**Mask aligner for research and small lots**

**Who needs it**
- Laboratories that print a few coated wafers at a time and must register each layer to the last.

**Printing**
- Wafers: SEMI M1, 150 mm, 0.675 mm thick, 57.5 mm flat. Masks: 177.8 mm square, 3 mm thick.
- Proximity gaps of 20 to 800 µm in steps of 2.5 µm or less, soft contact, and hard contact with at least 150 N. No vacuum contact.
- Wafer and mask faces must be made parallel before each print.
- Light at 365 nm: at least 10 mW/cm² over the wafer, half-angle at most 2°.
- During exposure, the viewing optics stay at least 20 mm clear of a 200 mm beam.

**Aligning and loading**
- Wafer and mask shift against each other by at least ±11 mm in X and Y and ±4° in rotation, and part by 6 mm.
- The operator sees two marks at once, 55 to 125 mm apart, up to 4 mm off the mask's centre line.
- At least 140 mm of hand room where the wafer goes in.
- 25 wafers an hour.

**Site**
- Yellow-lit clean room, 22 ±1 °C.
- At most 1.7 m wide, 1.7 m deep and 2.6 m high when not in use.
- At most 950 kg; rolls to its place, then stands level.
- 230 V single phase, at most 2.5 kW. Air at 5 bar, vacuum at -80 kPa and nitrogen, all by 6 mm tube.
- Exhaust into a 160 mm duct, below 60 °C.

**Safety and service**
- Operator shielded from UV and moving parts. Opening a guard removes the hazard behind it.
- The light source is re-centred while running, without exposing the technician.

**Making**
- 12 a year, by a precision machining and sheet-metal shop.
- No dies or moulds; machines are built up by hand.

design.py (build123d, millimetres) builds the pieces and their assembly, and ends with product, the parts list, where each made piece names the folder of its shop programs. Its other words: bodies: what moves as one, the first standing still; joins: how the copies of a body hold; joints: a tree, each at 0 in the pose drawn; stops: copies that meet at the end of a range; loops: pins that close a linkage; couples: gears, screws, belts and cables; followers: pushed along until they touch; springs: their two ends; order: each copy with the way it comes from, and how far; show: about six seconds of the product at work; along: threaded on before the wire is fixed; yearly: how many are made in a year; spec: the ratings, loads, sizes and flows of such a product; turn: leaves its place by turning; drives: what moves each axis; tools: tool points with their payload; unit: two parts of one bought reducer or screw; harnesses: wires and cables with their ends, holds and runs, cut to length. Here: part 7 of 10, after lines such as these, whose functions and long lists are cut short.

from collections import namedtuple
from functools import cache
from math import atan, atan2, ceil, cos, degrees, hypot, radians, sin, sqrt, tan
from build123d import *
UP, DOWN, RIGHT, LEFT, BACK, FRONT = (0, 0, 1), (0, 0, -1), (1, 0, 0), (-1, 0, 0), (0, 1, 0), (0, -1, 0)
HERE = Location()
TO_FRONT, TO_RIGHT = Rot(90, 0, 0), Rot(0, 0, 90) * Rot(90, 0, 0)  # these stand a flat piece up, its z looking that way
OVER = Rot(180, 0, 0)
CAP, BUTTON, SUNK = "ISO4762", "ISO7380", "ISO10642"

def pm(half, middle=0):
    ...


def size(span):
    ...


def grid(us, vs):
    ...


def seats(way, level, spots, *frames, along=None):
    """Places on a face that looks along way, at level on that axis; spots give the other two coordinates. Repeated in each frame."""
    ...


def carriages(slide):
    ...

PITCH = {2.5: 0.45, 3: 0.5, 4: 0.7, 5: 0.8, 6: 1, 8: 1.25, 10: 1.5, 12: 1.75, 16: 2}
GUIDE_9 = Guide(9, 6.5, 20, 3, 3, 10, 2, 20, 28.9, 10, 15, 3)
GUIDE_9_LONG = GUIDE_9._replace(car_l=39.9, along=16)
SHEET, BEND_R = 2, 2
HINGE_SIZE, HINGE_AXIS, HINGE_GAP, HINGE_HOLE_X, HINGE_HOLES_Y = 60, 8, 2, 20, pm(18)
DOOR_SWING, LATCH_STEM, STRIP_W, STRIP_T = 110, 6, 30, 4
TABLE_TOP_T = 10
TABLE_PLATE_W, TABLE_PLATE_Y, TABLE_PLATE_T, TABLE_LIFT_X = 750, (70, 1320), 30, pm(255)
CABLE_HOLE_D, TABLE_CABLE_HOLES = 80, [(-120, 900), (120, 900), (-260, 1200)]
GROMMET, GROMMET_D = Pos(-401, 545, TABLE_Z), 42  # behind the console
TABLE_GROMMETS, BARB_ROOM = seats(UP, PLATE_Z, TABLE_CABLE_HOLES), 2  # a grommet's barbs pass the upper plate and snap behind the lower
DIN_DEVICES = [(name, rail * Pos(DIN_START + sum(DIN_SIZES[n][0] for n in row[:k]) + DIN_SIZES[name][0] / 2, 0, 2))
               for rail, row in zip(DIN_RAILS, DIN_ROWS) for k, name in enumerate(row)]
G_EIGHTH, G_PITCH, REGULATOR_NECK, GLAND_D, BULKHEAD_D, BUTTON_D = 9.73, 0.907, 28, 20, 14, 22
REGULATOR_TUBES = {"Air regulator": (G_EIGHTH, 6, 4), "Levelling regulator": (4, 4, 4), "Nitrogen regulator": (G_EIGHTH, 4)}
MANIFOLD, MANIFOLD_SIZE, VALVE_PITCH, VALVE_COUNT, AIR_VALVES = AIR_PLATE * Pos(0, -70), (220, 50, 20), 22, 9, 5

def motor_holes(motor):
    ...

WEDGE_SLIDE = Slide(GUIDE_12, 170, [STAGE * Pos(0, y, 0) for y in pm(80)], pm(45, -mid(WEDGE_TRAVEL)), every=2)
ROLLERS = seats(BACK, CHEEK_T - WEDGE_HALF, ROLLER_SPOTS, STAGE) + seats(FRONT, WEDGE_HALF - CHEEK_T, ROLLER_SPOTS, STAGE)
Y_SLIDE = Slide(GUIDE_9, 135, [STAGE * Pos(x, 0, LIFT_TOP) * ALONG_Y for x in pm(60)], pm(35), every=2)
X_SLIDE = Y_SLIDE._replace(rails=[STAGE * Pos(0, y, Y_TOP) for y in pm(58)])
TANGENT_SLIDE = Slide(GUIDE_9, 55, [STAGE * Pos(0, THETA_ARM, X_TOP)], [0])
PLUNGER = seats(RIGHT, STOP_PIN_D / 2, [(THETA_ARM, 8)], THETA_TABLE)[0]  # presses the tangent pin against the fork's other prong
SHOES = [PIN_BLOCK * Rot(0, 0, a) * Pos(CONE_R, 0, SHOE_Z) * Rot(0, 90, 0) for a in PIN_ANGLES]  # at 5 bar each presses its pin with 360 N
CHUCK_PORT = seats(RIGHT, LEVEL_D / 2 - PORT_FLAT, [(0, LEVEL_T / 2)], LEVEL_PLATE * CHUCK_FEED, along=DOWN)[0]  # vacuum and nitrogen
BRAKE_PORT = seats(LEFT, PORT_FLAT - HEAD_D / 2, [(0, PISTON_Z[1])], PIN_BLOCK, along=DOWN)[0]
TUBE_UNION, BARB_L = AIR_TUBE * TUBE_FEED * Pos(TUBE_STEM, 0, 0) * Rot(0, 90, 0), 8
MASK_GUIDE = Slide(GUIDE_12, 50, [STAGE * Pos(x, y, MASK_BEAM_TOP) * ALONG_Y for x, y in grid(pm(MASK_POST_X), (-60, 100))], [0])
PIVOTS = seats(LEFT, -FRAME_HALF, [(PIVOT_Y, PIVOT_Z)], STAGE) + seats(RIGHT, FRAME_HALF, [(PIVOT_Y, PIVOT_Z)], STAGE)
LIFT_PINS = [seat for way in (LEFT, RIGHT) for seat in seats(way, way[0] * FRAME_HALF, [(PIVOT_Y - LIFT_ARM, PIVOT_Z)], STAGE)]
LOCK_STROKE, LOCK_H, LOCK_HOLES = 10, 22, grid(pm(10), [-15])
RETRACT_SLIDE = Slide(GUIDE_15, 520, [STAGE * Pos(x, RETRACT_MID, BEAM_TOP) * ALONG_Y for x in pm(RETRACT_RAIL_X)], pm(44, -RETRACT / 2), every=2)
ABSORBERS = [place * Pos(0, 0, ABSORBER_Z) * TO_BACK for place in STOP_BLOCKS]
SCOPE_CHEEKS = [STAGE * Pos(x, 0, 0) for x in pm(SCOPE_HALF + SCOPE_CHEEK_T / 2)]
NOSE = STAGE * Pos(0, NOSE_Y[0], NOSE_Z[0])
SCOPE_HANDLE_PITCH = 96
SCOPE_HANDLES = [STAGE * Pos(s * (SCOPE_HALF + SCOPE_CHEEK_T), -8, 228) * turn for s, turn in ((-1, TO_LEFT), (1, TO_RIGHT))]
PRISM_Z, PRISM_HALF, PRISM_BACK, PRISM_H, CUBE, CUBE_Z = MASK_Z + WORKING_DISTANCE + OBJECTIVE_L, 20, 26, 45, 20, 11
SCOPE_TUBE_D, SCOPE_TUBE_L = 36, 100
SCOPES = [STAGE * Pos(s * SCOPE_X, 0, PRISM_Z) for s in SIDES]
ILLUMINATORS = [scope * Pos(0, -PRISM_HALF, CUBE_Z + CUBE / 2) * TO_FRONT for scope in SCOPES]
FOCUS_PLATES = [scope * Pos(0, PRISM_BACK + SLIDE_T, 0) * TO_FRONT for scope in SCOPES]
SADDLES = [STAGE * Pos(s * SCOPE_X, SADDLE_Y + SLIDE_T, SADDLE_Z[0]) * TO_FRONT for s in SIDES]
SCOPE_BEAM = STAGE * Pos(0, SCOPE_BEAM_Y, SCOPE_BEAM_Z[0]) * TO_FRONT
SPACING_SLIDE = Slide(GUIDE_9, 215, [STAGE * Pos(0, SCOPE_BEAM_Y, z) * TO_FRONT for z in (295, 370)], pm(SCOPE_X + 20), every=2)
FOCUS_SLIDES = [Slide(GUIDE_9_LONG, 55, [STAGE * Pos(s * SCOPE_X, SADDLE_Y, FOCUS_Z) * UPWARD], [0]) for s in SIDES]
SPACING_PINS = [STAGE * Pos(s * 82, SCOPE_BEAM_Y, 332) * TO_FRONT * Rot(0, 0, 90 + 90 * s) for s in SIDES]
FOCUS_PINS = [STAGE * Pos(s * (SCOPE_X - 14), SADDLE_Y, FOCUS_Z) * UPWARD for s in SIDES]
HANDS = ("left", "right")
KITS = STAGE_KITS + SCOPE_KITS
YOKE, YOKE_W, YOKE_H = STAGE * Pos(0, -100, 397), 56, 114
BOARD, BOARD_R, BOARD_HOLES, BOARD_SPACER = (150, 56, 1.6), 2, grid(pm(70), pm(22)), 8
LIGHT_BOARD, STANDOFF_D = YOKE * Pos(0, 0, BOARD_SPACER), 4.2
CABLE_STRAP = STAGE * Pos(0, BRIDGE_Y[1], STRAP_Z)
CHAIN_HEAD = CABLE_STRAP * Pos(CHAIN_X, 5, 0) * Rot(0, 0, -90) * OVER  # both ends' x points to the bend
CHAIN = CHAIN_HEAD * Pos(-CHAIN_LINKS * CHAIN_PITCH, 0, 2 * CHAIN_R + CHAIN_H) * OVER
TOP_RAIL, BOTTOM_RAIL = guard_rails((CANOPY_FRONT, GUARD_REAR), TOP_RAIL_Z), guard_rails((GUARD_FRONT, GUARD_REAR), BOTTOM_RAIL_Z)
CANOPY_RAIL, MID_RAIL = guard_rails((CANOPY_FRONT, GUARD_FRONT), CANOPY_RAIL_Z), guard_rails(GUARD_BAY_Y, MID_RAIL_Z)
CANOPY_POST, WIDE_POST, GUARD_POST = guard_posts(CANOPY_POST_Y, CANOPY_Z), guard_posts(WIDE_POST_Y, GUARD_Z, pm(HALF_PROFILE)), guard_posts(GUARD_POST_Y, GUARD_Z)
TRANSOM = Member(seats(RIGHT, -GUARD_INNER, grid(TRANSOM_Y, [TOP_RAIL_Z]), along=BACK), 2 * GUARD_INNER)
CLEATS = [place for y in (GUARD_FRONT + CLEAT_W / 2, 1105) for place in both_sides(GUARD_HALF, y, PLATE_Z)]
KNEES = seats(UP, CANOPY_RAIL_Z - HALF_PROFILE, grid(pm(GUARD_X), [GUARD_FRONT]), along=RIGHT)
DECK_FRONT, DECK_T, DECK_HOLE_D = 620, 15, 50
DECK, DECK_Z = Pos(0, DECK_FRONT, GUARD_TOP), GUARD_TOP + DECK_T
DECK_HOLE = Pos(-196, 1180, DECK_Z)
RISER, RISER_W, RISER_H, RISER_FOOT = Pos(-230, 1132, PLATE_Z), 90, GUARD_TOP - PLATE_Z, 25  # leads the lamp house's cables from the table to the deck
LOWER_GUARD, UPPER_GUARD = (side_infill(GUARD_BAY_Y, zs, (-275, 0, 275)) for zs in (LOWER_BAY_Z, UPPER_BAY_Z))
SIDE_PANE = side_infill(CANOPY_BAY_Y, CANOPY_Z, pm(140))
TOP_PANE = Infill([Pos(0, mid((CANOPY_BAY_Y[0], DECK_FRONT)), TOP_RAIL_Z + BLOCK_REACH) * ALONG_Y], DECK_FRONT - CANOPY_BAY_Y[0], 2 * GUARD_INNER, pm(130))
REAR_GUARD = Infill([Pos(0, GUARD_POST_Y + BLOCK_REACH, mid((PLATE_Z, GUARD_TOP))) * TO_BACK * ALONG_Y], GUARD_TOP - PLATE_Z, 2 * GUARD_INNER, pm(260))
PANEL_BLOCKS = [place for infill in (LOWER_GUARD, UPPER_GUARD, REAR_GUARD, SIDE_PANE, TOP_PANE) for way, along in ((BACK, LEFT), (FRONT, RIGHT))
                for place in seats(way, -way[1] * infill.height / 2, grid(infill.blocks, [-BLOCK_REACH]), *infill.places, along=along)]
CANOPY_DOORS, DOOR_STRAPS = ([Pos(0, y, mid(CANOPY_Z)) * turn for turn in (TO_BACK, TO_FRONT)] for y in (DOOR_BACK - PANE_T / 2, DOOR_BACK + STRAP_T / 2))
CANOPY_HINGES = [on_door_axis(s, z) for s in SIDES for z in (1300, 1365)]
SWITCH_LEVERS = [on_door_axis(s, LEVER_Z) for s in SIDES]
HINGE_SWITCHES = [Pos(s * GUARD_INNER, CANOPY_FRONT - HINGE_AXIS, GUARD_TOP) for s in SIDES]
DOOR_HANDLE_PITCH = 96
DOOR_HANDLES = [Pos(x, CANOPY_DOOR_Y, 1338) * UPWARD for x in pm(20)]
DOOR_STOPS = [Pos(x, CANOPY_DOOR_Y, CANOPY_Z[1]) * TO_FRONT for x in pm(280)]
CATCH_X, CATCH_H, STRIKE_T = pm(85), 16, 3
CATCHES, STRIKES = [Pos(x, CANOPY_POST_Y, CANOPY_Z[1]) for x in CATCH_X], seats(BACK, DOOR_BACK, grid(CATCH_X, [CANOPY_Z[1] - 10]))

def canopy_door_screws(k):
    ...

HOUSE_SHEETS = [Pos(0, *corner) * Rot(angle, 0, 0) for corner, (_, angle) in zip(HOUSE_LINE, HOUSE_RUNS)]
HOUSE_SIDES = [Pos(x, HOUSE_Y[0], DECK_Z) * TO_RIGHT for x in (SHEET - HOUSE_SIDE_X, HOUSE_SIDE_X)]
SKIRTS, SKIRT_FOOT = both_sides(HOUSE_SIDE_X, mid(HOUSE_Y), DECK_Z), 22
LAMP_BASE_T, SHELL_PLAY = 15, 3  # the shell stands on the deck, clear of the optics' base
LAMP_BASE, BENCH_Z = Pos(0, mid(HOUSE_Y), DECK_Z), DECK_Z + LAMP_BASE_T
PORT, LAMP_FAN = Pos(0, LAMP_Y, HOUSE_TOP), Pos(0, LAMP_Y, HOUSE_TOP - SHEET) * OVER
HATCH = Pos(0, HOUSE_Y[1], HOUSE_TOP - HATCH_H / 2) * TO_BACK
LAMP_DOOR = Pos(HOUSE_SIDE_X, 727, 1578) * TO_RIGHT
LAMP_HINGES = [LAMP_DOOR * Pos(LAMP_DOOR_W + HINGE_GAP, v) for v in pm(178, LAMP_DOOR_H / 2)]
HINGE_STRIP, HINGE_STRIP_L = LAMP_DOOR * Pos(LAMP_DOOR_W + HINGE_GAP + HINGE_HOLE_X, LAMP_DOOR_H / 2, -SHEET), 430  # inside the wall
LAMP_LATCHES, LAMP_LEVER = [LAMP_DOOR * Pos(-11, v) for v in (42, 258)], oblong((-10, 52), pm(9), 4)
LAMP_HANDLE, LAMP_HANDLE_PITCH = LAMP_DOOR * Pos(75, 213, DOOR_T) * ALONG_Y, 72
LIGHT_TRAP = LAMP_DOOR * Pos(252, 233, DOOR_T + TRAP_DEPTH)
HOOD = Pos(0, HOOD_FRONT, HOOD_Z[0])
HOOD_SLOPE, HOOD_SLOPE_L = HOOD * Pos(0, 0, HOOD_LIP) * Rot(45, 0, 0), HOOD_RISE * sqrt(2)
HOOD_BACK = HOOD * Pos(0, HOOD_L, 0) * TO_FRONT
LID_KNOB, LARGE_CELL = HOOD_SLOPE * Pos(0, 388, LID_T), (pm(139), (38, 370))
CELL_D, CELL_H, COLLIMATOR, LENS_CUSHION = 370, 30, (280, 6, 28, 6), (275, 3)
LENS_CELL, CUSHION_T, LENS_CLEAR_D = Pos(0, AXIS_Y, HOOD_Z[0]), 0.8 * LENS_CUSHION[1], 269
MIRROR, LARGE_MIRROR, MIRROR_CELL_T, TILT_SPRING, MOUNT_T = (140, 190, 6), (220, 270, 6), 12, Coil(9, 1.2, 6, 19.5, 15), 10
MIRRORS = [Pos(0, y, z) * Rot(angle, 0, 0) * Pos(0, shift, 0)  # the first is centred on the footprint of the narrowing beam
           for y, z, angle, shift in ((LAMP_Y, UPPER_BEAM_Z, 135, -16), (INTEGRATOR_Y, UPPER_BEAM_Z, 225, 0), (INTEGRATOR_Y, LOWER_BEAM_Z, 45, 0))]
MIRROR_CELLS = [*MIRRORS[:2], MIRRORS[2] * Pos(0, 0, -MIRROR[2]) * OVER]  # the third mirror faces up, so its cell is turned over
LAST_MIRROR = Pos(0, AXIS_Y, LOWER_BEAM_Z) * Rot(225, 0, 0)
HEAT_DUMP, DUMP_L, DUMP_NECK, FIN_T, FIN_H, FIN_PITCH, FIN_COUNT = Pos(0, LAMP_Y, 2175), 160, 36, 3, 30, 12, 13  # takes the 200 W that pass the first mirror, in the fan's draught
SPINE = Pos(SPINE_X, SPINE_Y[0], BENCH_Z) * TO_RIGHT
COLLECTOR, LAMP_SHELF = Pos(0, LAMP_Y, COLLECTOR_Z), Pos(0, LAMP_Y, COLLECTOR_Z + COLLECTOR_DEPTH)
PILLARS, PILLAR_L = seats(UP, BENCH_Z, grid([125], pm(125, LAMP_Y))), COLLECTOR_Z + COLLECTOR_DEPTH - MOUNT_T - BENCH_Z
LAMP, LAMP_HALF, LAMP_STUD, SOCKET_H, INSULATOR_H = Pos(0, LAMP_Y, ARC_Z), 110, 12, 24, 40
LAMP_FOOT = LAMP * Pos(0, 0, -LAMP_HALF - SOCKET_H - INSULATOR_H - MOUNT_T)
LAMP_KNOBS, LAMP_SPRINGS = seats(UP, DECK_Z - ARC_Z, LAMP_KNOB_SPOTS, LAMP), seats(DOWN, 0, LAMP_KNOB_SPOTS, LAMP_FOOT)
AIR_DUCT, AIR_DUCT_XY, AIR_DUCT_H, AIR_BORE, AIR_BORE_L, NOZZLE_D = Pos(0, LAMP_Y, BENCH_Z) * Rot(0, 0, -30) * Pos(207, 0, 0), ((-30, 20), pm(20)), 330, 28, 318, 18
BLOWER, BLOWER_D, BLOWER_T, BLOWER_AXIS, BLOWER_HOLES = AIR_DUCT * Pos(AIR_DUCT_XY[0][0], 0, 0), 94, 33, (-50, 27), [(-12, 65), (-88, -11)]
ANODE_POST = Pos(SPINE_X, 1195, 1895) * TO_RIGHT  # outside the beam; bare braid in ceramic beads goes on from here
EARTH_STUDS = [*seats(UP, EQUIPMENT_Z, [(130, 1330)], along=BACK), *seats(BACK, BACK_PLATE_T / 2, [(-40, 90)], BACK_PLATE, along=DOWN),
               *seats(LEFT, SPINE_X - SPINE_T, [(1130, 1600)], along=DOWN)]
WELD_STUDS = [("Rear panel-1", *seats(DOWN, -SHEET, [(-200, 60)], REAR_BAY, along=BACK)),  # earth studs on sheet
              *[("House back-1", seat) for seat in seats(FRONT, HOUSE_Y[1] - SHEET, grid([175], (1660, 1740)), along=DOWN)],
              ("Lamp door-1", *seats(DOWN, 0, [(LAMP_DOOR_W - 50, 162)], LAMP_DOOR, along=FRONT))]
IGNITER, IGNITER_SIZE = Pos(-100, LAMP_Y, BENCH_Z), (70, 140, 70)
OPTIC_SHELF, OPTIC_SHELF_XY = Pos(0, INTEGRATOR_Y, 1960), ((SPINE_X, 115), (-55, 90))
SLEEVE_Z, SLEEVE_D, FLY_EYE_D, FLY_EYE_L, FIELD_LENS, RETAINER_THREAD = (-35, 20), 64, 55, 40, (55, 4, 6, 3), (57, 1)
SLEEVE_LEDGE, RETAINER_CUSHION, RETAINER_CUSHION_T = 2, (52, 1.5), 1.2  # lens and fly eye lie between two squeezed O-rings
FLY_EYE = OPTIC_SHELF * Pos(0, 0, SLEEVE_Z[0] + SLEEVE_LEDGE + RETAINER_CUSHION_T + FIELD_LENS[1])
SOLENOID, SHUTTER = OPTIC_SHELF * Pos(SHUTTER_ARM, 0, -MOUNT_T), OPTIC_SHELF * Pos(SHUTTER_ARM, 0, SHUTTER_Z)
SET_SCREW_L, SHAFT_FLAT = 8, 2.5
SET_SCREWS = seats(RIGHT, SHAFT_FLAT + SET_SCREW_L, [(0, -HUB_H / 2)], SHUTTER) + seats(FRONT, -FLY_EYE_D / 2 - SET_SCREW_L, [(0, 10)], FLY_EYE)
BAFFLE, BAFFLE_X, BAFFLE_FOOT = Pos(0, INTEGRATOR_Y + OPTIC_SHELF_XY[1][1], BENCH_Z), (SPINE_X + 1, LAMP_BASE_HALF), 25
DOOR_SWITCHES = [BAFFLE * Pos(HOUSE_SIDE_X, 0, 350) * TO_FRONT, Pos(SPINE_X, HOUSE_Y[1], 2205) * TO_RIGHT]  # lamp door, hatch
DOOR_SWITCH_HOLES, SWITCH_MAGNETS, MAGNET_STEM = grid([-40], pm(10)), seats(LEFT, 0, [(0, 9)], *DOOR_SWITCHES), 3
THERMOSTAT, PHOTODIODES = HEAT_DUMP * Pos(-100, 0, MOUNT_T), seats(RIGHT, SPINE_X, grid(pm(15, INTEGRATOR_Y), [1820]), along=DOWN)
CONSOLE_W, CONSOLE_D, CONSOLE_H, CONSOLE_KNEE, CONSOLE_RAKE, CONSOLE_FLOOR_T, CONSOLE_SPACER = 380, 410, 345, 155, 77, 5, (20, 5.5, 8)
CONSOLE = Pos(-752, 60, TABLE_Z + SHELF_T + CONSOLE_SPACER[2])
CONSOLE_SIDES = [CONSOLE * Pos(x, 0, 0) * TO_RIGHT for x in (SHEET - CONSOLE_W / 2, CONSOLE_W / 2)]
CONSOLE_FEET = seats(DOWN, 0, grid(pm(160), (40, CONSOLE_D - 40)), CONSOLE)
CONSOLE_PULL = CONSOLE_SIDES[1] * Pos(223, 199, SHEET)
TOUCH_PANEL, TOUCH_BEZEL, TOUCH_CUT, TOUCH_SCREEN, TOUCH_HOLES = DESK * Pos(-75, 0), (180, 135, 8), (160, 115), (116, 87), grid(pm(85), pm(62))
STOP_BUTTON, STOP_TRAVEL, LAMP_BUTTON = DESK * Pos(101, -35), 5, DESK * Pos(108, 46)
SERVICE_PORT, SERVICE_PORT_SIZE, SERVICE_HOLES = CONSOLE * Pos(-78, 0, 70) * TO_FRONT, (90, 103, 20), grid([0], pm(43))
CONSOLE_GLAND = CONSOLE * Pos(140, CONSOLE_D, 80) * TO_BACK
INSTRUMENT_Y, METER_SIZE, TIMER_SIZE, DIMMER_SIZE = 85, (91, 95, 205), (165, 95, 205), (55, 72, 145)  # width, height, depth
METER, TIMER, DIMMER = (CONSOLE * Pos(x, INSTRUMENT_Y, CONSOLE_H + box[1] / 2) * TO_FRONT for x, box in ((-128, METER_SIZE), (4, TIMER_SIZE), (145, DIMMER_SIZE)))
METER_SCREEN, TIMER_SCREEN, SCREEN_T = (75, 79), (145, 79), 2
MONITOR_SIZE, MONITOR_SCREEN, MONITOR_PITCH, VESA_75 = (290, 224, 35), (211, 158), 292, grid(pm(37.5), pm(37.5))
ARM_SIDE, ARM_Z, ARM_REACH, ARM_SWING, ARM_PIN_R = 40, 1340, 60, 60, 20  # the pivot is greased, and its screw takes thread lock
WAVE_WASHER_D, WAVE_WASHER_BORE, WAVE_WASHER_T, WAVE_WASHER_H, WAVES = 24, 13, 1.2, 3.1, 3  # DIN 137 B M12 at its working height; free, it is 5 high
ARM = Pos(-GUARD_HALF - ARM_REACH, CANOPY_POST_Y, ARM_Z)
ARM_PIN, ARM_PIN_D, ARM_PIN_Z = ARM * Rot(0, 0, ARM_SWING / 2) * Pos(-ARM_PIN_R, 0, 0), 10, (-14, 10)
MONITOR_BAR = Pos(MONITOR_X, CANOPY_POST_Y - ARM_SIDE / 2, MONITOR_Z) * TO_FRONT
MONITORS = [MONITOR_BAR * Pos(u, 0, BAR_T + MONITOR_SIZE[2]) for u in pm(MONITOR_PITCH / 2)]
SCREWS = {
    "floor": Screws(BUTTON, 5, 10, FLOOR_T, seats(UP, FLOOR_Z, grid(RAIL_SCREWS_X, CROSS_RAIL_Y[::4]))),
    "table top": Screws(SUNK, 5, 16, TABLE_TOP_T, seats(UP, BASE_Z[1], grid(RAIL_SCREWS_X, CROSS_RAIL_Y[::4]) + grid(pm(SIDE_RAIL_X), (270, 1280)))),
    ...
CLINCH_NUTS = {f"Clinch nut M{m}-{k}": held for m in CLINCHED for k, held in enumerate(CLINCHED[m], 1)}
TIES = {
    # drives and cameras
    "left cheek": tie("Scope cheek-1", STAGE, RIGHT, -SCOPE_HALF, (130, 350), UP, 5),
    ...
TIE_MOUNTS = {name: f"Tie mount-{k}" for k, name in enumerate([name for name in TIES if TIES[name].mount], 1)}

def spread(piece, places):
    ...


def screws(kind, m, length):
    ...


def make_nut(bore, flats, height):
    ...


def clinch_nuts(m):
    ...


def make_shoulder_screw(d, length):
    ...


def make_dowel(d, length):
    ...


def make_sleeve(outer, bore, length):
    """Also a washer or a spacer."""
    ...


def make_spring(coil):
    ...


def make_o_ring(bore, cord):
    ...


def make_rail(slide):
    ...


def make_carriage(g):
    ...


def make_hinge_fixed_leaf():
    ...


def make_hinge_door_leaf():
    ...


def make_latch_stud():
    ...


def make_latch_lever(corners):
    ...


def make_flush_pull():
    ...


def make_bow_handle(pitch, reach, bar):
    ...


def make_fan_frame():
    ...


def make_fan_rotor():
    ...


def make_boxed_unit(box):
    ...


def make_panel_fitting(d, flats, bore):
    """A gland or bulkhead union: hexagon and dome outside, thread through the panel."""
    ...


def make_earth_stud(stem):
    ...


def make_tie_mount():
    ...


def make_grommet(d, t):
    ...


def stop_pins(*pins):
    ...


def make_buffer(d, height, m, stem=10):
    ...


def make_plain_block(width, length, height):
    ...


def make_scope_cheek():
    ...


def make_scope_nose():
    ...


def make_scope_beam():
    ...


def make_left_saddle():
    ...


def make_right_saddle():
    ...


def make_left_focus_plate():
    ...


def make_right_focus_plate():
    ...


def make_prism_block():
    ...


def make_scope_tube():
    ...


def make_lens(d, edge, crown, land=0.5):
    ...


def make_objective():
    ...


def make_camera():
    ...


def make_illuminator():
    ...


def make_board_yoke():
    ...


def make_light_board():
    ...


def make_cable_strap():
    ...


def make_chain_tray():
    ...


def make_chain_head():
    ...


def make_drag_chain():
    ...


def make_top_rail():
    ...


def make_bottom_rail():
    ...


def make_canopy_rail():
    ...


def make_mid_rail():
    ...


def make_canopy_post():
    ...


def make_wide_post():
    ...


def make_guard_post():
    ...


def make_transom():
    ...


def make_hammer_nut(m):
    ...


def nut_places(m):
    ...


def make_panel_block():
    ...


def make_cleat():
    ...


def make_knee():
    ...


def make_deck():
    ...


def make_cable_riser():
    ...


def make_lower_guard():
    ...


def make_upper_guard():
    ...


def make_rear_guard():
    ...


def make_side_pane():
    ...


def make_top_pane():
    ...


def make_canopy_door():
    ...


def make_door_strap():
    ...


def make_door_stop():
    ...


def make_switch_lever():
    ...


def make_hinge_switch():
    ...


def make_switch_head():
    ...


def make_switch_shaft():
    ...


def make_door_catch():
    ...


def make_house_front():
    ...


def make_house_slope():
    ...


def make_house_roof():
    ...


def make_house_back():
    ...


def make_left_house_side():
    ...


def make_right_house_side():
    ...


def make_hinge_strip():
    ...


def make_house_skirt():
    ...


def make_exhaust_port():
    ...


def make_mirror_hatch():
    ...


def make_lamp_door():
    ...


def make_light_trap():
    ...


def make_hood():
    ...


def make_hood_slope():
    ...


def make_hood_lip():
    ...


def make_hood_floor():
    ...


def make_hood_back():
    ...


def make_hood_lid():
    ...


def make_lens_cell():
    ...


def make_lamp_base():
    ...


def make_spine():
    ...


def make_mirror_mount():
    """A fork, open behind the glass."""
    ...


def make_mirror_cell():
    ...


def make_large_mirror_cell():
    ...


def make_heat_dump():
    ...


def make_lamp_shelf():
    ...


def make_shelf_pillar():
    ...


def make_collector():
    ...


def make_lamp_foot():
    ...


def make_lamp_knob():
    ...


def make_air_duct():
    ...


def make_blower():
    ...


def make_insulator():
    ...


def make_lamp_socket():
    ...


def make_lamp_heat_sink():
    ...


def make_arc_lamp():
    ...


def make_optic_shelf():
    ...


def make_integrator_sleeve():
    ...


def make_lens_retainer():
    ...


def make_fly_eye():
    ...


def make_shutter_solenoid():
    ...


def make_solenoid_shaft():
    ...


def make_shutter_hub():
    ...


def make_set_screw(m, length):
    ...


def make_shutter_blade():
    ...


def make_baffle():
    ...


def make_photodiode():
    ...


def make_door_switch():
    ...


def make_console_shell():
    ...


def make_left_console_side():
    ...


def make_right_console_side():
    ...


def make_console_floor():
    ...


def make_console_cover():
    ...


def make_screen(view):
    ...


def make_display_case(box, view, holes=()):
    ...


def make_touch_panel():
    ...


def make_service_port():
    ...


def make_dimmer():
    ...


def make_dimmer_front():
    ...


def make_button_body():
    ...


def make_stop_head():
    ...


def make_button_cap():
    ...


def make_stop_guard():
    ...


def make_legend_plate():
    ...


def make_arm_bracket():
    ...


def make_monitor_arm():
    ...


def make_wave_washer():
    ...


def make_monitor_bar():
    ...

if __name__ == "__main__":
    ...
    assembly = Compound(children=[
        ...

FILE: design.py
        *spread(make_scope_cheek(), SCOPE_CHEEKS),  # Scope cheek
        NOSE * make_scope_nose(),  # Scope nose-1
        *spread(make_bow_handle(SCOPE_HANDLE_PITCH, 30, 12), SCOPE_HANDLES),  # Scope handle
        SCOPE_BEAM * make_scope_beam(),  # Scope beam-1
        *stop_pins(*SPACING_PINS, *FOCUS_PINS),  # Stop pin
        *spread(make_rail(SPACING_SLIDE), SPACING_SLIDE.rails),  # Spacing rail
        *spread(make_carriage(GUIDE_9), carriages(SPACING_SLIDE)),  # Spacing carriage
        SADDLES[0] * make_left_saddle(),  # Left saddle-1
        SADDLES[1] * make_right_saddle(),  # Right saddle-1
        *spread(make_rail(FOCUS_SLIDES[0]), [slide.rails[0] for slide in FOCUS_SLIDES]),  # Focus rail
        *spread(make_carriage(GUIDE_9_LONG), [slide.rails[0] for slide in FOCUS_SLIDES]),  # Focus carriage
        FOCUS_PLATES[0] * make_left_focus_plate(),  # Left focus plate-1
        FOCUS_PLATES[1] * make_right_focus_plate(),  # Right focus plate-1
        *spread(make_prism_block(), SCOPES),  # Prism block
        *spread(make_objective(), SCOPES),  # Objective
        *spread(make_plain_block(CUBE, CUBE, CUBE), [scope * Pos(0, 0, CUBE_Z) for scope in SCOPES]),  # Beam splitter
        *spread(make_illuminator(), ILLUMINATORS),  # Illuminator
        *spread(make_scope_tube(), [scope * Pos(0, 0, PRISM_H) for scope in SCOPES]),  # Scope tube
        *spread(make_lens(25, 5, 6), [scope * Pos(0, 0, PRISM_H) * OVER for scope in SCOPES]),  # Tube lens
        *spread(make_camera(), [scope * Pos(0, 0, PRISM_H + SCOPE_TUBE_L) for scope in SCOPES]),  # Camera
        YOKE * make_board_yoke(),  # Board yoke-1
        *spread(make_sleeve(STANDOFF_D, 3, SHEET + BOARD_SPACER), seats(UP, -SHEET, BOARD_HOLES, YOKE)),  # Board spacer
        LIGHT_BOARD * make_light_board(),  # Light board-1
        CABLE_STRAP * make_cable_strap(),  # Cable strap-1
        CHAIN * make_chain_tray(),  # Chain tray-1
        CHAIN * make_drag_chain(),  # Drag chain-1
        CHAIN_HEAD * make_chain_head(),  # Chain head-1
        *spread(make_top_rail(), TOP_RAIL.places),  # Top rail
        *spread(make_bottom_rail(), BOTTOM_RAIL.places),  # Bottom rail
        *spread(make_canopy_rail(), CANOPY_RAIL.places),  # Canopy rail
        *spread(make_mid_rail(), MID_RAIL.places),  # Mid rail
        *spread(make_canopy_post(), CANOPY_POST.places),  # Canopy post
        *spread(make_wide_post(), WIDE_POST.places),  # Wide post
        *spread(make_guard_post(), GUARD_POST.places),  # Guard post
        *spread(make_transom(), TRANSOM.places),  # Transom
        *spread(make_hammer_nut(4), nut_places(4)),  # Hammer nut M4
        *spread(make_hammer_nut(6), nut_places(6)),  # Hammer nut M6
        *spread(make_panel_block(), PANEL_BLOCKS),  # Panel block
        *spread(make_cleat(), CLEATS),  # Cleat
        *spread(make_knee(), KNEES),  # Knee bracket
        DECK * make_deck(),  # Deck-1
        *spread(make_lower_guard(), LOWER_GUARD.places),  # Lower guard
        *spread(make_upper_guard(), UPPER_GUARD.places),  # Upper guard
        *spread(make_rear_guard(), REAR_GUARD.places),  # Rear guard
        *spread(make_side_pane(), SIDE_PANE.places),  # Side pane
        *spread(make_top_pane(), TOP_PANE.places),  # Top pane
        *spread(make_canopy_door(), CANOPY_DOORS),  # Canopy door
        *spread(make_door_strap(), DOOR_STRAPS),  # Door strap
        *spread(make_door_stop(), DOOR_STOPS),  # Door stop
        *spread(make_hinge_fixed_leaf(), CANOPY_HINGES),  # Hinge fixed leaf
        *spread(make_hinge_door_leaf(), CANOPY_HINGES),  # Hinge door leaf
        *spread(make_bow_handle(DOOR_HANDLE_PITCH, 32, 14), DOOR_HANDLES),  # Door handle
        *spread(make_door_catch(), CATCHES),  # Door catch
        *spread(make_sleeve(14, 4, STRIKE_T), STRIKES),  # Catch strike
        *spread(make_switch_lever(), SWITCH_LEVERS),  # Switch lever
        *spread(make_hinge_switch(), HINGE_SWITCHES),  # Hinge switch
        *spread(make_switch_head(), HINGE_SWITCHES),  # Switch head
        *spread(make_switch_shaft(), HINGE_SWITCHES),  # Switch shaft
        LAMP_BASE * make_lamp_base(),  # Lamp base-1
        HOUSE_SHEETS[0] * make_house_front(),  # House front-1
        HOUSE_SHEETS[1] * make_house_slope(),  # House slope-1
        HOUSE_SHEETS[2] * make_house_roof(),  # House roof-1
        HOUSE_SHEETS[3] * make_house_back(),  # House back-1
        HOUSE_SIDES[0] * make_left_house_side(),  # Left house side-1
        HOUSE_SIDES[1] * make_right_house_side(),  # Right house side-1
        *spread(make_house_skirt(), SKIRTS),  # House skirt
        HINGE_STRIP * make_hinge_strip(),  # Hinge strip-1
        PORT * make_exhaust_port(),  # Exhaust port-1
        LAMP_FAN * make_fan_frame(),  # Fan frame-2
        LAMP_FAN * make_fan_rotor(),  # Fan rotor-2
        HATCH * make_mirror_hatch(),  # Mirror hatch-1
        LAMP_DOOR * make_lamp_door(),  # Lamp door-1
        LIGHT_TRAP * make_light_trap(),  # Light trap-1
        *spread(make_hinge_fixed_leaf(), LAMP_HINGES),  # Black hinge fixed leaf
        *spread(make_hinge_door_leaf(), LAMP_HINGES),  # Black hinge door leaf
        *spread(make_latch_stud(), LAMP_LATCHES),  # Lamp latch stud
        *spread(make_latch_lever(LAMP_LEVER), LAMP_LATCHES),  # Lamp latch lever
        LAMP_HANDLE * make_bow_handle(LAMP_HANDLE_PITCH, 24, 8),  # Lamp door handle-1
        HOOD * make_hood(),  # Hood-1
        HOOD_SLOPE * make_hood_slope(),  # Hood slope-1
        HOOD * TO_FRONT * make_hood_lip(),  # Hood lip-1
        HOOD * make_hood_floor(),  # Hood floor-1
        HOOD_BACK * make_hood_back(),  # Hood back-1
        HOOD_SLOPE * make_hood_lid(),  # Hood lid-1
        LID_KNOB * make_buffer(10, 14, 5),  # Lid screw-1
        LENS_CELL * make_lens_cell(),  # Lens cell-1
        LENS_CELL * Pos(0, 0, -CUSHION_T) * OVER * make_lens(*COLLIMATOR),  # Collimating lens-1
        LENS_CELL * Pos(0, 0, -CUSHION_T / 2) * make_o_ring(*LENS_CUSHION),  # Lens cushion-1
        SPINE * make_spine(),  # Spine-1
        *spread(make_mirror_mount(), MIRRORS),  # Mirror mount
        *spread(make_mirror_cell(), MIRROR_CELLS),  # Mirror cell
        HEAT_DUMP * make_heat_dump(),  # Heat dump-1
        HOOD_SLOPE * make_large_mirror_cell(),  # Large mirror cell-1
        *spread(make_plain_block(*MIRROR), [mirror * OVER for mirror in MIRRORS]),  # Cold mirror
        LAST_MIRROR * OVER * make_plain_block(*LARGE_MIRROR),  # Large mirror-1
        *spread(make_spring(TILT_SPRING), [seat for name in ("tilt 1", "tilt 2", "tilt 3", "last tilt") for seat in SCREWS[name].seats] + LAMP_SPRINGS),  # Tilt spring
        LAMP_SHELF * make_lamp_shelf(),  # Lamp shelf-1
        *spread(make_shelf_pillar(), PILLARS),  # Shelf pillar
        COLLECTOR * make_collector(),  # Collector-1
        LAMP_FOOT * make_lamp_foot(),  # Lamp foot-1
        *spread(make_insulator(), [LAMP_FOOT * Pos(0, 0, MOUNT_T), ANODE_POST]),  # Insulator
        *spread(make_lamp_knob(), LAMP_KNOBS),  # Lamp knob
        AIR_DUCT * make_air_duct(),  # Air duct-1
        BLOWER * make_blower(),  # Blower-1
        LAMP * Pos(0, 0, -LAMP_HALF) * make_lamp_socket(),  # Lamp socket-1
        LAMP * make_arc_lamp(),  # Arc lamp-1
        LAMP * Pos(0, 0, LAMP_HALF) * make_lamp_heat_sink(),  # Lamp heat sink-1
        IGNITER * make_boxed_unit(IGNITER_SIZE),  # Igniter-1
        OPTIC_SHELF * make_optic_shelf(),  # Optic shelf-1
        OPTIC_SHELF * make_integrator_sleeve(),  # Integrator sleeve-1
        FLY_EYE * OVER * make_lens(*FIELD_LENS),  # Field lens-1
        FLY_EYE * make_fly_eye(),  # Fly eye-1
        FLY_EYE * Pos(0, 0, FLY_EYE_L + RETAINER_CUSHION_T / 2) * make_o_ring(*RETAINER_CUSHION),  # Retainer cushion-1
        FLY_EYE * Pos(0, 0, -FIELD_LENS[1] - RETAINER_CUSHION_T / 2) * make_o_ring(*RETAINER_CUSHION),  # Retainer cushion-2
        FLY_EYE * Pos(0, 0, FLY_EYE_L + RETAINER_CUSHION_T) * make_lens_retainer(),  # Lens retainer-1
        SOLENOID * make_shutter_solenoid(),  # Shutter solenoid-1
        SOLENOID * make_solenoid_shaft(),  # Solenoid shaft-1
        SHUTTER * make_shutter_hub(),  # Shutter hub-1
        *spread(make_set_screw(4, SET_SCREW_L), SET_SCREWS),  # Set screw M4x8
        SHUTTER * make_shutter_blade(),  # Shutter blade-1
        BAFFLE * make_baffle(),  # Baffle-1
        *spread(make_door_switch(), DOOR_SWITCHES),  # Door switch
        *spread(make_buffer(14, 9, 4, MAGNET_STEM), SWITCH_MAGNETS),  # Switch magnet
        THERMOSTAT * make_buffer(16, 12, 4),  # Thermostat-1
        *spread(make_photodiode(), PHOTODIODES),
        CONSOLE * make_console_shell(),  # Console shell-1
        CONSOLE_SIDES[0] * make_left_console_side(),  # Left console side-1
        CONSOLE_SIDES[1] * make_right_console_side(),  # Right console side-1
        CONSOLE * make_console_floor(),  # Console floor-1
        CONSOLE_SIDES[1] * make_console_cover(),  # Console cover-1
        CONSOLE_PULL * make_flush_pull(),  # Flush pull-10
        *spread(make_sleeve(*CONSOLE_SPACER), CONSOLE_FEET),  # Console spacer
        TOUCH_PANEL * make_touch_panel(),  # Touch panel-1
        TOUCH_PANEL * Pos(0, 0, TOUCH_BEZEL[2]) * make_screen(TOUCH_SCREEN),  # Touch screen-1
        STOP_BUTTON * make_stop_guard(),  # Stop guard-1
        STOP_BUTTON * Pos(0, 0, SHEET) * make_button_body(),  # Stop button-1
        STOP_BUTTON * Pos(0, 0, SHEET) * make_stop_head(),  # Stop head-1
        LAMP_BUTTON * make_legend_plate(),  # Legend plate-1
        LAMP_BUTTON * Pos(0, 0, SHEET) * make_button_body(),  # Push button-1
        LAMP_BUTTON * Pos(0, 0, SHEET) * make_button_cap(),  # Button cap-1
        *spread(make_nut(BUTTON_D, 27, 6), [place * Pos(0, 0, -SHEET) * OVER for place in (STOP_BUTTON, LAMP_BUTTON)]),  # Panel nut
        SERVICE_PORT * make_service_port(),  # Service port-1
        CONSOLE_GLAND * make_panel_fitting(GLAND_D, 24, 11),  # Cable gland-2
        CONSOLE_GLAND * Pos(0, 0, -SHEET) * OVER * make_nut(GLAND_D, 26, 5),  # Gland nut-2
        METER * make_display_case(METER_SIZE, METER_SCREEN),  # UV meter-1
        METER * make_screen(METER_SCREEN),  # Meter screen-1
        TIMER * make_display_case(TIMER_SIZE, TIMER_SCREEN),  # Dose controller-1
        TIMER * make_screen(TIMER_SCREEN),  # Dose screen-1
        DIMMER * make_dimmer(),  # Dimmer-1
        DIMMER * make_dimmer_front(),  # Dimmer front-1
        ARM * make_arm_bracket(),  # Arm bracket-1
        ARM_PIN * Pos(0, 0, ARM_PIN_Z[0]) * make_dowel(ARM_PIN_D, size(ARM_PIN_Z)),  # Arm pin-1

        ARM * make_monitor_arm(),  # Monitor arm-1
        ARM * Pos(0, 0, ARM_SIDE - WAVE_WASHER_H) * make_wave_washer(),  # Wave washer-1
        ARM * Pos(0, 0, ARM_SIDE) * make_shoulder_screw(12, ARM_SIDE),  # Arm pivot-1
        MONITOR_BAR * make_monitor_bar(),  # Monitor bar-1
        *spread(make_display_case(MONITOR_SIZE, MONITOR_SCREEN, VESA_75), MONITORS),  # Monitor
        *spread(make_screen(MONITOR_SCREEN), MONITORS),  # Monitor screen
        *spread(make_tie_mount(), [TIES[name].place for name in TIE_MOUNTS]),  # Tie mount
        GROMMET * make_grommet(GROMMET_D, TABLE_TOP_T),  # Grommet-1
        *spread(make_grommet(CABLE_HOLE_D, TABLE_PLATE_T + TABLE_TOP_T), TABLE_GROMMETS),  # Table grommet
        DECK_HOLE * Pos(0, 0, LAMP_BASE_T) * make_grommet(DECK_HOLE_D, LAMP_BASE_T + DECK_T),  # Deck grommet-1
        RISER * make_cable_riser(),  # Cable riser-1
        *spread(make_earth_stud(6), EARTH_STUDS),  # Earth stud
        *spread(make_earth_stud(0), [seat for _, seat in WELD_STUDS]),  # Weld stud
        *clinch_nuts(4),  # Clinch nut M4
        *clinch_nuts(5),  # Clinch nut M5
        *screws(CAP, 2.5, 12),  # Cap screw M2.5x12
        *screws(CAP, 3, 6),  # Cap screw M3x6
        *screws(CAP, 3, 8),  # Cap screw M3x8
        *screws(CAP, 3, 10),  # Cap screw M3x10
        *screws(CAP, 3, 14),  # Cap screw M3x14
        *screws(CAP, 3, 20),  # Cap screw M3x20
        *screws(CAP, 3, 30),  # Cap screw M3x30
        *screws(CAP, 4, 10),  # Cap screw M4x10
        *screws(CAP, 4, 12),  # Cap screw M4x12
        *screws(CAP, 4, 16),  # Cap screw M4x16
        *screws(CAP, 4, 20),  # Cap screw M4x20
        *screws(CAP, 4, 25),  # Cap screw M4x25
        *screws(CAP, 4, 30),  # Cap screw M4x30
        *screws(CAP, 4, 40),  # Cap screw M4x40
        *screws(CAP, 5, 12),  # Cap screw M5x12
        *screws(CAP, 5, 16),  # Cap screw M5x16
        *screws(CAP, 5, 20),  # Cap screw M5x20
        *screws(CAP, 5, 25),  # Cap screw M5x25
        *screws(CAP, 5, 35),  # Cap screw M5x35
        *screws(CAP, 5, 40),  # Cap screw M5x40
        *screws(CAP, 6, 16),  # Cap screw M6x16
        *screws(CAP, 6, 25),  # Cap screw M6x25
        *screws(CAP, 8, 20),  # Cap screw M8x20
        *screws(CAP, 8, 30),  # Cap screw M8x30
        *screws(CAP, 8, 50),  # Cap screw M8x50
        *screws(CAP, 8, 70),  # Cap screw M8x70
        *screws(CAP, 10, 30),  # Cap screw M10x30
        *screws(CAP, 10, 60),  # Cap screw M10x60
        *screws(CAP, 10, 65),  # Cap screw M10x65
        *screws(BUTTON, 3, 6),  # Button screw M3x6
        *screws(BUTTON, 3, 8),  # Button screw M3x8
        *screws(BUTTON, 4, 6),  # Button screw M4x6
        *screws(BUTTON, 4, 8),  # Button screw M4x8
        *screws(BUTTON, 4, 10),  # Button screw M4x10
        *screws(BUTTON, 4, 12),  # Button screw M4x12
        *screws(BUTTON, 4, 16),  # Button screw M4x16
        *screws(BUTTON, 4, 20),  # Button screw M4x20
        *screws(BUTTON, 5, 8),  # Button screw M5x8
        *screws(BUTTON, 5, 10),  # Button screw M5x10
        *screws(BUTTON, 5, 12),  # Button screw M5x12
        *screws(BUTTON, 5, 25),  # Button screw M5x25
        *screws(BUTTON, 6, 16),  # Button screw M6x16
        *screws(BUTTON, 6, 20),  # Button screw M6x20
        *screws(BUTTON, 8, 16),  # Button screw M8x16
        *screws(BUTTON, 8, 20),  # Button screw M8x20
        *screws(SUNK, 5, 16),  # Sunk screw M5x16
        *screws(SUNK, 6, 16),  # Sunk screw M6x16
    ])


# ---------------------------------------------------------------- the product
S235, DC01, GALVANISED, STAINLESS = "mild steel S235", "steel DC01", "galvanised steel DX51D", "stainless steel 304"
AL, AL_SHEET, AL_PROFILE = "aluminium 6061-T6", "aluminium 5052-H32", "aluminium 6063-T6"
ALLOY_STEEL, FREE_STAINLESS, HARD_STAINLESS, BRONZE, BRASS = "alloy steel 42CrMo4", "stainless steel 303", "stainless steel 420", "phosphor bronze", "brass C360"
PEEK, PC, ACETAL = "PEEK", "PC", "acetal (POM)"
LIGHT, GREY, DARK, BLACK = "#d2d2d2 paint", "#7a7880 paint", "#303032 paint", "#1c1c1e anodised"
SCREW_NAMES = {CAP: "Cap screw", BUTTON: "Button screw", SUNK: "Sunk screw"}


def made(material, finish, **more):
    return {"material": material, "finish": finish, **more}


def bought(name, material, finish, grams, *threads, **more):
    return {"bought": name, "material": material, "finish": finish, "grams": grams, **({"threads": sum(threads, [])} if threads else {}), **more}


def point(place, x=0, y=0, z=0):
    return [round(c, 4) for c in (place * Pos(x, y, z)).position]


def heading(place, way=UP):
    return [round(c, 6) for c in (place * Pos(way)).position - place.position]


def thread(d, length, places=(HERE,), pitch=None, male=False):
    return [{"male": male, "d": d, "pitch": pitch or PITCH[d], "from": point(place), "to": point(place, z=-length)} for place in places]


def stud(d, zs, pitch=None):
    return thread(d, size(zs), [Pos(0, 0, zs[1])], pitch, male=True)


def socket(d, zs, pitch=None):
    return thread(d, size(zs), [Pos(0, 0, zs[1])], pitch)


def copies(name, count, first=1):
    return [f"{name}-{first + k}" for k in range(count)]


def screw_name(s):
    return f"{SCREW_NAMES[s.kind]} M{s.m}x{s.length}"


def screw_copies(name):
    before = list(SCREWS.values())[:list(SCREWS).index(name)]
    return copies(screw_name(SCREWS[name]), len(SCREWS[name].seats), 1 + sum(len(s.seats) for s in before if s[:3] == SCREWS[name][:3]))


def put(names, way=UP, travel=60):
    return {"put": [names] if isinstance(names, str) else names, "from": heading(way) if isinstance(way, Location) else way, "travel": travel}


def put_each(names, places, travel=60, way=UP):
    """Steps that bring each copy in along its own place's axis; those that come the same way share a step."""
    steps = {}
    for name, place in zip(names, places):
        steps.setdefault(tuple(heading(place, way)), []).append(name)
    return [put(group, toward, travel) for toward, group in steps.items()]


def lead_in(names, *path):
    return {"put": names, "path": path}


def screw_in(*names, reach=2):
    return [step for name in names for step in put_each(screw_copies(name), SCREWS[name].seats, SCREWS[name].length + reach)]


def stick_mounts(*carriers):
    """Those that hang start from below the rails round them."""
    return [put(TIE_MOUNTS[name], t.place, 70 if heading(t.place) == list(DOWN) else 10) for name, t in TIES.items() if t.mount and t.on in carriers]


def clinch(sheet):
    return [put(nut, seat * OVER, 10) for nut, (on, seat) in CLINCH_NUTS.items() if on == sheet]


def unit(name, steps, way=UP, travel=60):
    """A group that is built aside, and then put in."""
    return [{"group": name, "steps": steps}, put("@" + name, way, travel)]


def joint(name, kind, on, place, way, span=None, **more):
    """The body that a joint moves has the joint's name."""
    return {"name": name, "type": kind, "on": on, "moves": name, "at": point(place), "axis": heading(place, way), **({"range": list(span)} if span else {}), **more}


def door_joint(name, hinge, **more):
    return joint(name, "hinge", "frame", hinge * Pos(0, 0, HINGE_AXIS), BACK, (0, DOOR_SWING), **more)


def stop(name, at, *between):
    return {"joint": name, "at": at, "between": list(between)}


def drive(name, case, output, rated, peak, speed):
    return {"joint": name, "by": [case, output], "rated": rated, "peak": peak, "speed": speed, "brake": False}


def spring(copy, place, length, lower, upper):
    return {"copy": copy, "from": [lower, point(place)], "to": [upper, point(place, z=length)]}


def hinge_steps(hinge, first, way):
    return [put([f"{hinge} fixed leaf-{k}", f"{hinge} door leaf-{k}"], way) for k in (first, first + 1)]


REGULATOR_COPIES = [f"{name}-1" for name in REGULATOR_TUBES]
# Without current the retract valve vents both sides, so the microscopes can be pushed away by hand, and the lift valve shuts, so the frame stays where it is.
VALVE_COPIES = ["Retract valve-1", "Lift valve-1", *copies("Solenoid valve", VALVE_COUNT - 2)]
DIN_NAMES = [name for name, _ in DIN_DEVICES]
DIN_COPIES = [f"{name}-{DIN_NAMES[:k + 1].count(name)}" for k, name in enumerate(DIN_NAMES)]


def guide_pieces(name, slide, rail_grams, carriage_grams):
    g = slide.guide
    sold_as = f"profile rail and carriage {'miniature ' * (g.width < 15)}{g.width}, {'long' if g == GUIDE_9_LONG else 'standard'}, {slide.length} long"
    return {f"{name} rail": bought(sold_as, "bearing steel", "ground steel", rail_grams),
            f"{name} carriage": bought(sold_as, "bearing steel", "ground steel", carriage_grams, thread(g.m, g.deep, seats(UP, g.top, grid(pm(g.along / 2), pm(g.across / 2)))))}


def motor_pieces(names, sold_as, motor, grams, nut=("bearing steel", "ground steel")):
    return {names[0]: bought(sold_as, "laminated steel", "black paint", grams[0], thread(motor.m, motor.deep, seats(UP, 0, motor_holes(motor)))),
            names[1]: bought(sold_as, "bearing steel", "ground steel", grams[1]),
            names[2]: bought(sold_as, *nut, grams[2])}


def drive_case(k):
    return [f"Axis motor-{k}", f"Motor bracket-{k}"]


def drive_nut(k):
    return [f"Ball nut-{k}", f"Nut bracket-{k}"]


def kit_steps(k):
    kit = KITS[k - 1]
    along = heading(kit.at, RIGHT)
    return [*unit(f"{kit.name} drive", [put([f"Axis motor-{k}", f"Ball screw-{k}", f"Ball nut-{k}"]), put(f"Motor bracket-{k}", along, 90), *screw_in(f"{kit.name} motor"),
                                        put(f"Nut bracket-{k}", along), *screw_in(f"{kit.name} nut")], kit.at),
            *screw_in(f"{kit.name} bracket", f"{kit.name} tab")]


def guide_steps(name, slide, rail_screw_set, before=0, way=RIGHT):
    """Rails are screwed down, then the carriages run on from one end; before counts the like guides fitted earlier."""
    rails, cars = len(slide.rails), len(carriages(slide))
    return [put(copies(f"{name} rail", rails, 1 + before * rails), slide.rails[0]), *screw_in(rail_screw_set),
            put(copies(f"{name} carriage", cars, 1 + before * cars), heading(slide.rails[0], way), slide.length)]


def end_stops(name, span, *between):
    return [stop(name, end, *between) for end in span]


UNLOCKED = {f"{hand} lock": -LOCK_STROKE for hand in HANDS}
WAFER_STAGE_STEPS = [
    put("Stage base-1"), *stick_mounts("Stage base-1"), put("Stop pin-1"), put(copies("Guide post", 4)),
    *guide_steps("Wedge", WEDGE_SLIDE, "wedge rails"), put("Wedge-1"), *screw_in("wedge"),
    put("Limit sensor-1"), *screw_in("limit sensor"), put("Limit flag-1"), *screw_in("flag"),
    *unit("z drive", [put(["Z motor-1", "Z screw-1", "Z nut-1"]), put("Z bracket-1", LEFT, 130), *screw_in("z motor"), put("Z nut block-1", LEFT), *screw_in("z nut")]),
    *screw_in("z bracket", "z nut block"),
    *unit("lift", [put("Lift table-1"), put("Stop pin-2"), put(copies("Lift cheek", 2), DOWN), *screw_in("cheeks"),
                   *[put([f"Follower stud-{k}", f"Follower roller-{k}"], place, 20) for k, place in enumerate(ROLLERS, 1)]]),
    put(copies("Ball bush", 4), UP, 70), *screw_in("bushes"),
    *guide_steps("Stage", Y_SLIDE, "y rails"), put("Y plate-1"), *screw_in("y plate"), put("Stop pin-3"), *kit_steps(1),
    *guide_steps("Stage", X_SLIDE, "x rails", 1, LEFT), put("X plate-1"), *screw_in("x plate"), *kit_steps(2),
    put(copies("Preload spring", 2)), put(copies("Preload rod", 2), UP, 120),
    *guide_steps("Tangent", TANGENT_SLIDE, "tangent rail"), put(copies("Stop pin", 2, 4)),
    put("Tangent slider-1"), *screw_in("slider"), put("Tangent pin-1"), *kit_steps(3),
    put(["Theta outer ring-1", "Theta inner ring-1"]), *screw_in("theta bearing"), put("Theta table-1"), *screw_in("theta table"),
    put("Ball plunger-1", PLUNGER, 12), put(["Air tube-1", "Brake spring-1"]),
    *unit("levelling head", [put("Pin block-1"), *unit("brake piston", [put("Brake piston-1"), put("Piston seal-1")], DOWN),
                             *put_each(copies("Brake shoe", 3), SHOES), put(copies("Levelling pin", 3)), put("Levelling plate-1"),
                             put(copies("Hold down spring", 3), DOWN), *screw_in("hold down"), *put_each(copies("Elbow", 2), [BRAKE_PORT, CHUCK_PORT])]),
    *screw_in("pin block"), put("Tube union-1", TUBE_UNION, 12), put("Feed seal-1"), *unit("chuck", [put("Chuck-1"), put(copies("Wafer pin", 3))]),
    *screw_in("chuck"), put("Wafer-1"),
]
MASK_STAGE_STEPS = [
    put(copies("Mask post", 4)), *screw_in("mask posts"), put(["Left mask beam-1", "Right mask beam-1"]), *screw_in("mask beams"),
    *guide_steps("Mask", MASK_GUIDE, "mask rails"), put(copies("Stop pin", 2, 6)),
    put("Mask slide-1"), *screw_in("mask slide"), put("Micrometer bracket-1"), *screw_in("micrometer bracket"),
    put(copies("Return spring", 2), BACK), put(copies("Spring seat", 2), BACK), *screw_in("spring seats"), put(["Mask outer ring-1", "Mask inner ring-1"]),
    *unit("turntable", [put("Turntable-1"), put([*copies("Lift cylinder", 2), *copies("Lift rod", 2), *copies("Lift switch", 2)], DOWN), *screw_in("lift cylinders"),
                        put(copies("Lift yoke", 2)), put("Elbow-4", LEFT, 10), *stick_mounts("Turntable-1")], UP, 80),
    put(copies("Throttle", 2), BACK, 10), put(copies("Keeper screw", 2)), put("Return spring-3", FRONT, 20), put("Turntable finger-1", FRONT, 10), *screw_in("finger"),
    put(copies("Micrometer sleeve", 2) + copies("Micrometer thimble", 2), FRONT),
    put(copies("Hinge block", 2)), *screw_in("hinge blocks"), put("Mask frame-1"), *put_each(copies("Pivot screw", 2), PIVOTS, 30), *put_each(copies("Lift pin", 2), LIFT_PINS, 30),
    put(copies("Lock cylinder", 2) + copies("Lock bolt", 2), FRONT), *screw_in("locks"), put("Frame grip-1", FRONT), *screw_in("frame grip"),
    *unit("mask holder", [put("Mask holder-1"), put(copies("Mask pin", 3), DOWN), put("Photomask-1", DOWN), put(copies("Mask clip", 2), DOWN),
                          put(copies("Clip spring", 2)), put(copies("Clip knob", 2))]),
    put([*copies("Thumb screw", 2), "Elbow-3"]),
]


def microscope_steps(k):
    hand = HANDS[k - 1]
    return [put(f"{hand.title()} saddle-1", FRONT), *screw_in(f"{hand} saddle"), *kit_steps(3 + k), put(f"Stop pin-{9 + k}", FRONT),
            *guide_steps("Focus", FOCUS_SLIDES[k - 1], f"{hand} focus rail", k - 1),
            *unit(f"{hand} body", [put(f"Prism block-{k}"), put(f"Beam splitter-{k}"), put(f"{hand.title()} focus plate-1", BACK), *screw_in(f"{hand} prism block")], FRONT),
            *screw_in(f"{hand} focus plate"), *kit_steps(5 + k),
            *unit(f"{hand} tube", [put(f"Scope tube-{k}"), put(f"Tube lens-{k}", DOWN), put(f"Camera-{k}")], UP, 100),
            put(f"Objective-{k}", DOWN), put(f"Illuminator-{k}", FRONT)]


MICROSCOPE_STEPS = [
    put(copies("Upright", 2)), *screw_in("uprights"), *stick_mounts(*copies("Upright", 2)), put("Back plate-1", BACK), *screw_in("back plate"), put("Earth stud-2", BACK),
    put(["Left top beam-1", "Right top beam-1"]), *screw_in("top beams"),
    *guide_steps("Retract", RETRACT_SLIDE, "retract rails", way=LEFT),
    *unit("microscopes", [put("Scope beam-1"), *stick_mounts("Scope beam-1"), put(copies("Stop pin", 2, 8), FRONT), *guide_steps("Spacing", SPACING_SLIDE, "spacing rails"),
                          *microscope_steps(1), *microscope_steps(2),
                          *put_each(copies("Scope cheek", 2), SCOPE_HANDLES), *screw_in("scope beam"),
                          *put_each(copies("Scope handle", 2), SCOPE_HANDLES), *screw_in("scope handles"),
                          put("Scope nose-1", FRONT), *screw_in("nose"), put("Bridge-1"), *screw_in("scope cheeks"),
                          *unit("yoke", [put("Board yoke-1"), put(copies("Board spacer", 4), DOWN, 15)], UP, 120), *screw_in("yoke"), put("Light board-1"), *screw_in("light board")], UP, 400),
    *screw_in("bridge"), put("Tie bar-1", FRONT), *screw_in("tie bar", reach=30),
    put("Cable strap-1", BACK), *screw_in("cable strap"), put("Chain tray-1", BACK, 300), *screw_in("chain tray"),
    put(["Drag chain-1", "Chain head-1"], BACK, 400), *screw_in("chain", "chain head"),
    put(["Rodless barrel-1", "Rodless slider-1", *copies("Rodless switch", 2)]), *screw_in("rodless"), put(copies("Throttle", 2, 3), BACK), put("Drive link-1"), *screw_in("link"),
    put(copies("Stop block", 2)), *screw_in("stop blocks"), *put_each(copies("Shock absorber", 2), ABSORBERS, way=DOWN),
]


def turn_in(name, places):
    """Each copy drops into its slot and turns a quarter."""
    return [{**put(f"{name}-{k}", place, 15), "turn": {"at": point(place), "axis": heading(place), "angle": 90}} for k, place in enumerate(places, 1)]


def slide_in(name, k, count, way, travel):
    """A profile with the screws started in its cores slides along the slots that take their heads."""
    own = slice(count * (k - 1), count * k)
    screw_set = name.lower() + "s"
    return unit(f"{name.lower()} {k}", [put(f"{name}-{k}"), *put_each(screw_copies(screw_set)[own], SCREWS[screw_set].seats[own], 22)], way, travel)


def guard_side_steps(k):
    return [*slide_in("Wide post", k, 4, UP, 60), *slide_in("Canopy rail", k, 1, UP, 260), *slide_in("Mid rail", k, 2, UP, 320), *slide_in("Guard post", k, 2, DOWN, 320),
            put([f"Bottom rail-{k}", f"Top rail-{k}"], FRONT, 760), *slide_in("Canopy post", k, 2, FRONT, 60)]


def canopy_door_steps(k):
    return unit(f"{HANDS[k - 1]} door", [put(f"Canopy door-{k}"), put([f"Door strap-{k}", f"Catch strike-{k}"], BACK), *hinge_steps("Hinge", 2 * k - 1, FRONT),
                                         put([f"Switch lever-{k}", f"Door stop-{k}", f"Door handle-{k}"], FRONT), *screw_in(*canopy_door_screws(k - 1))], FRONT)
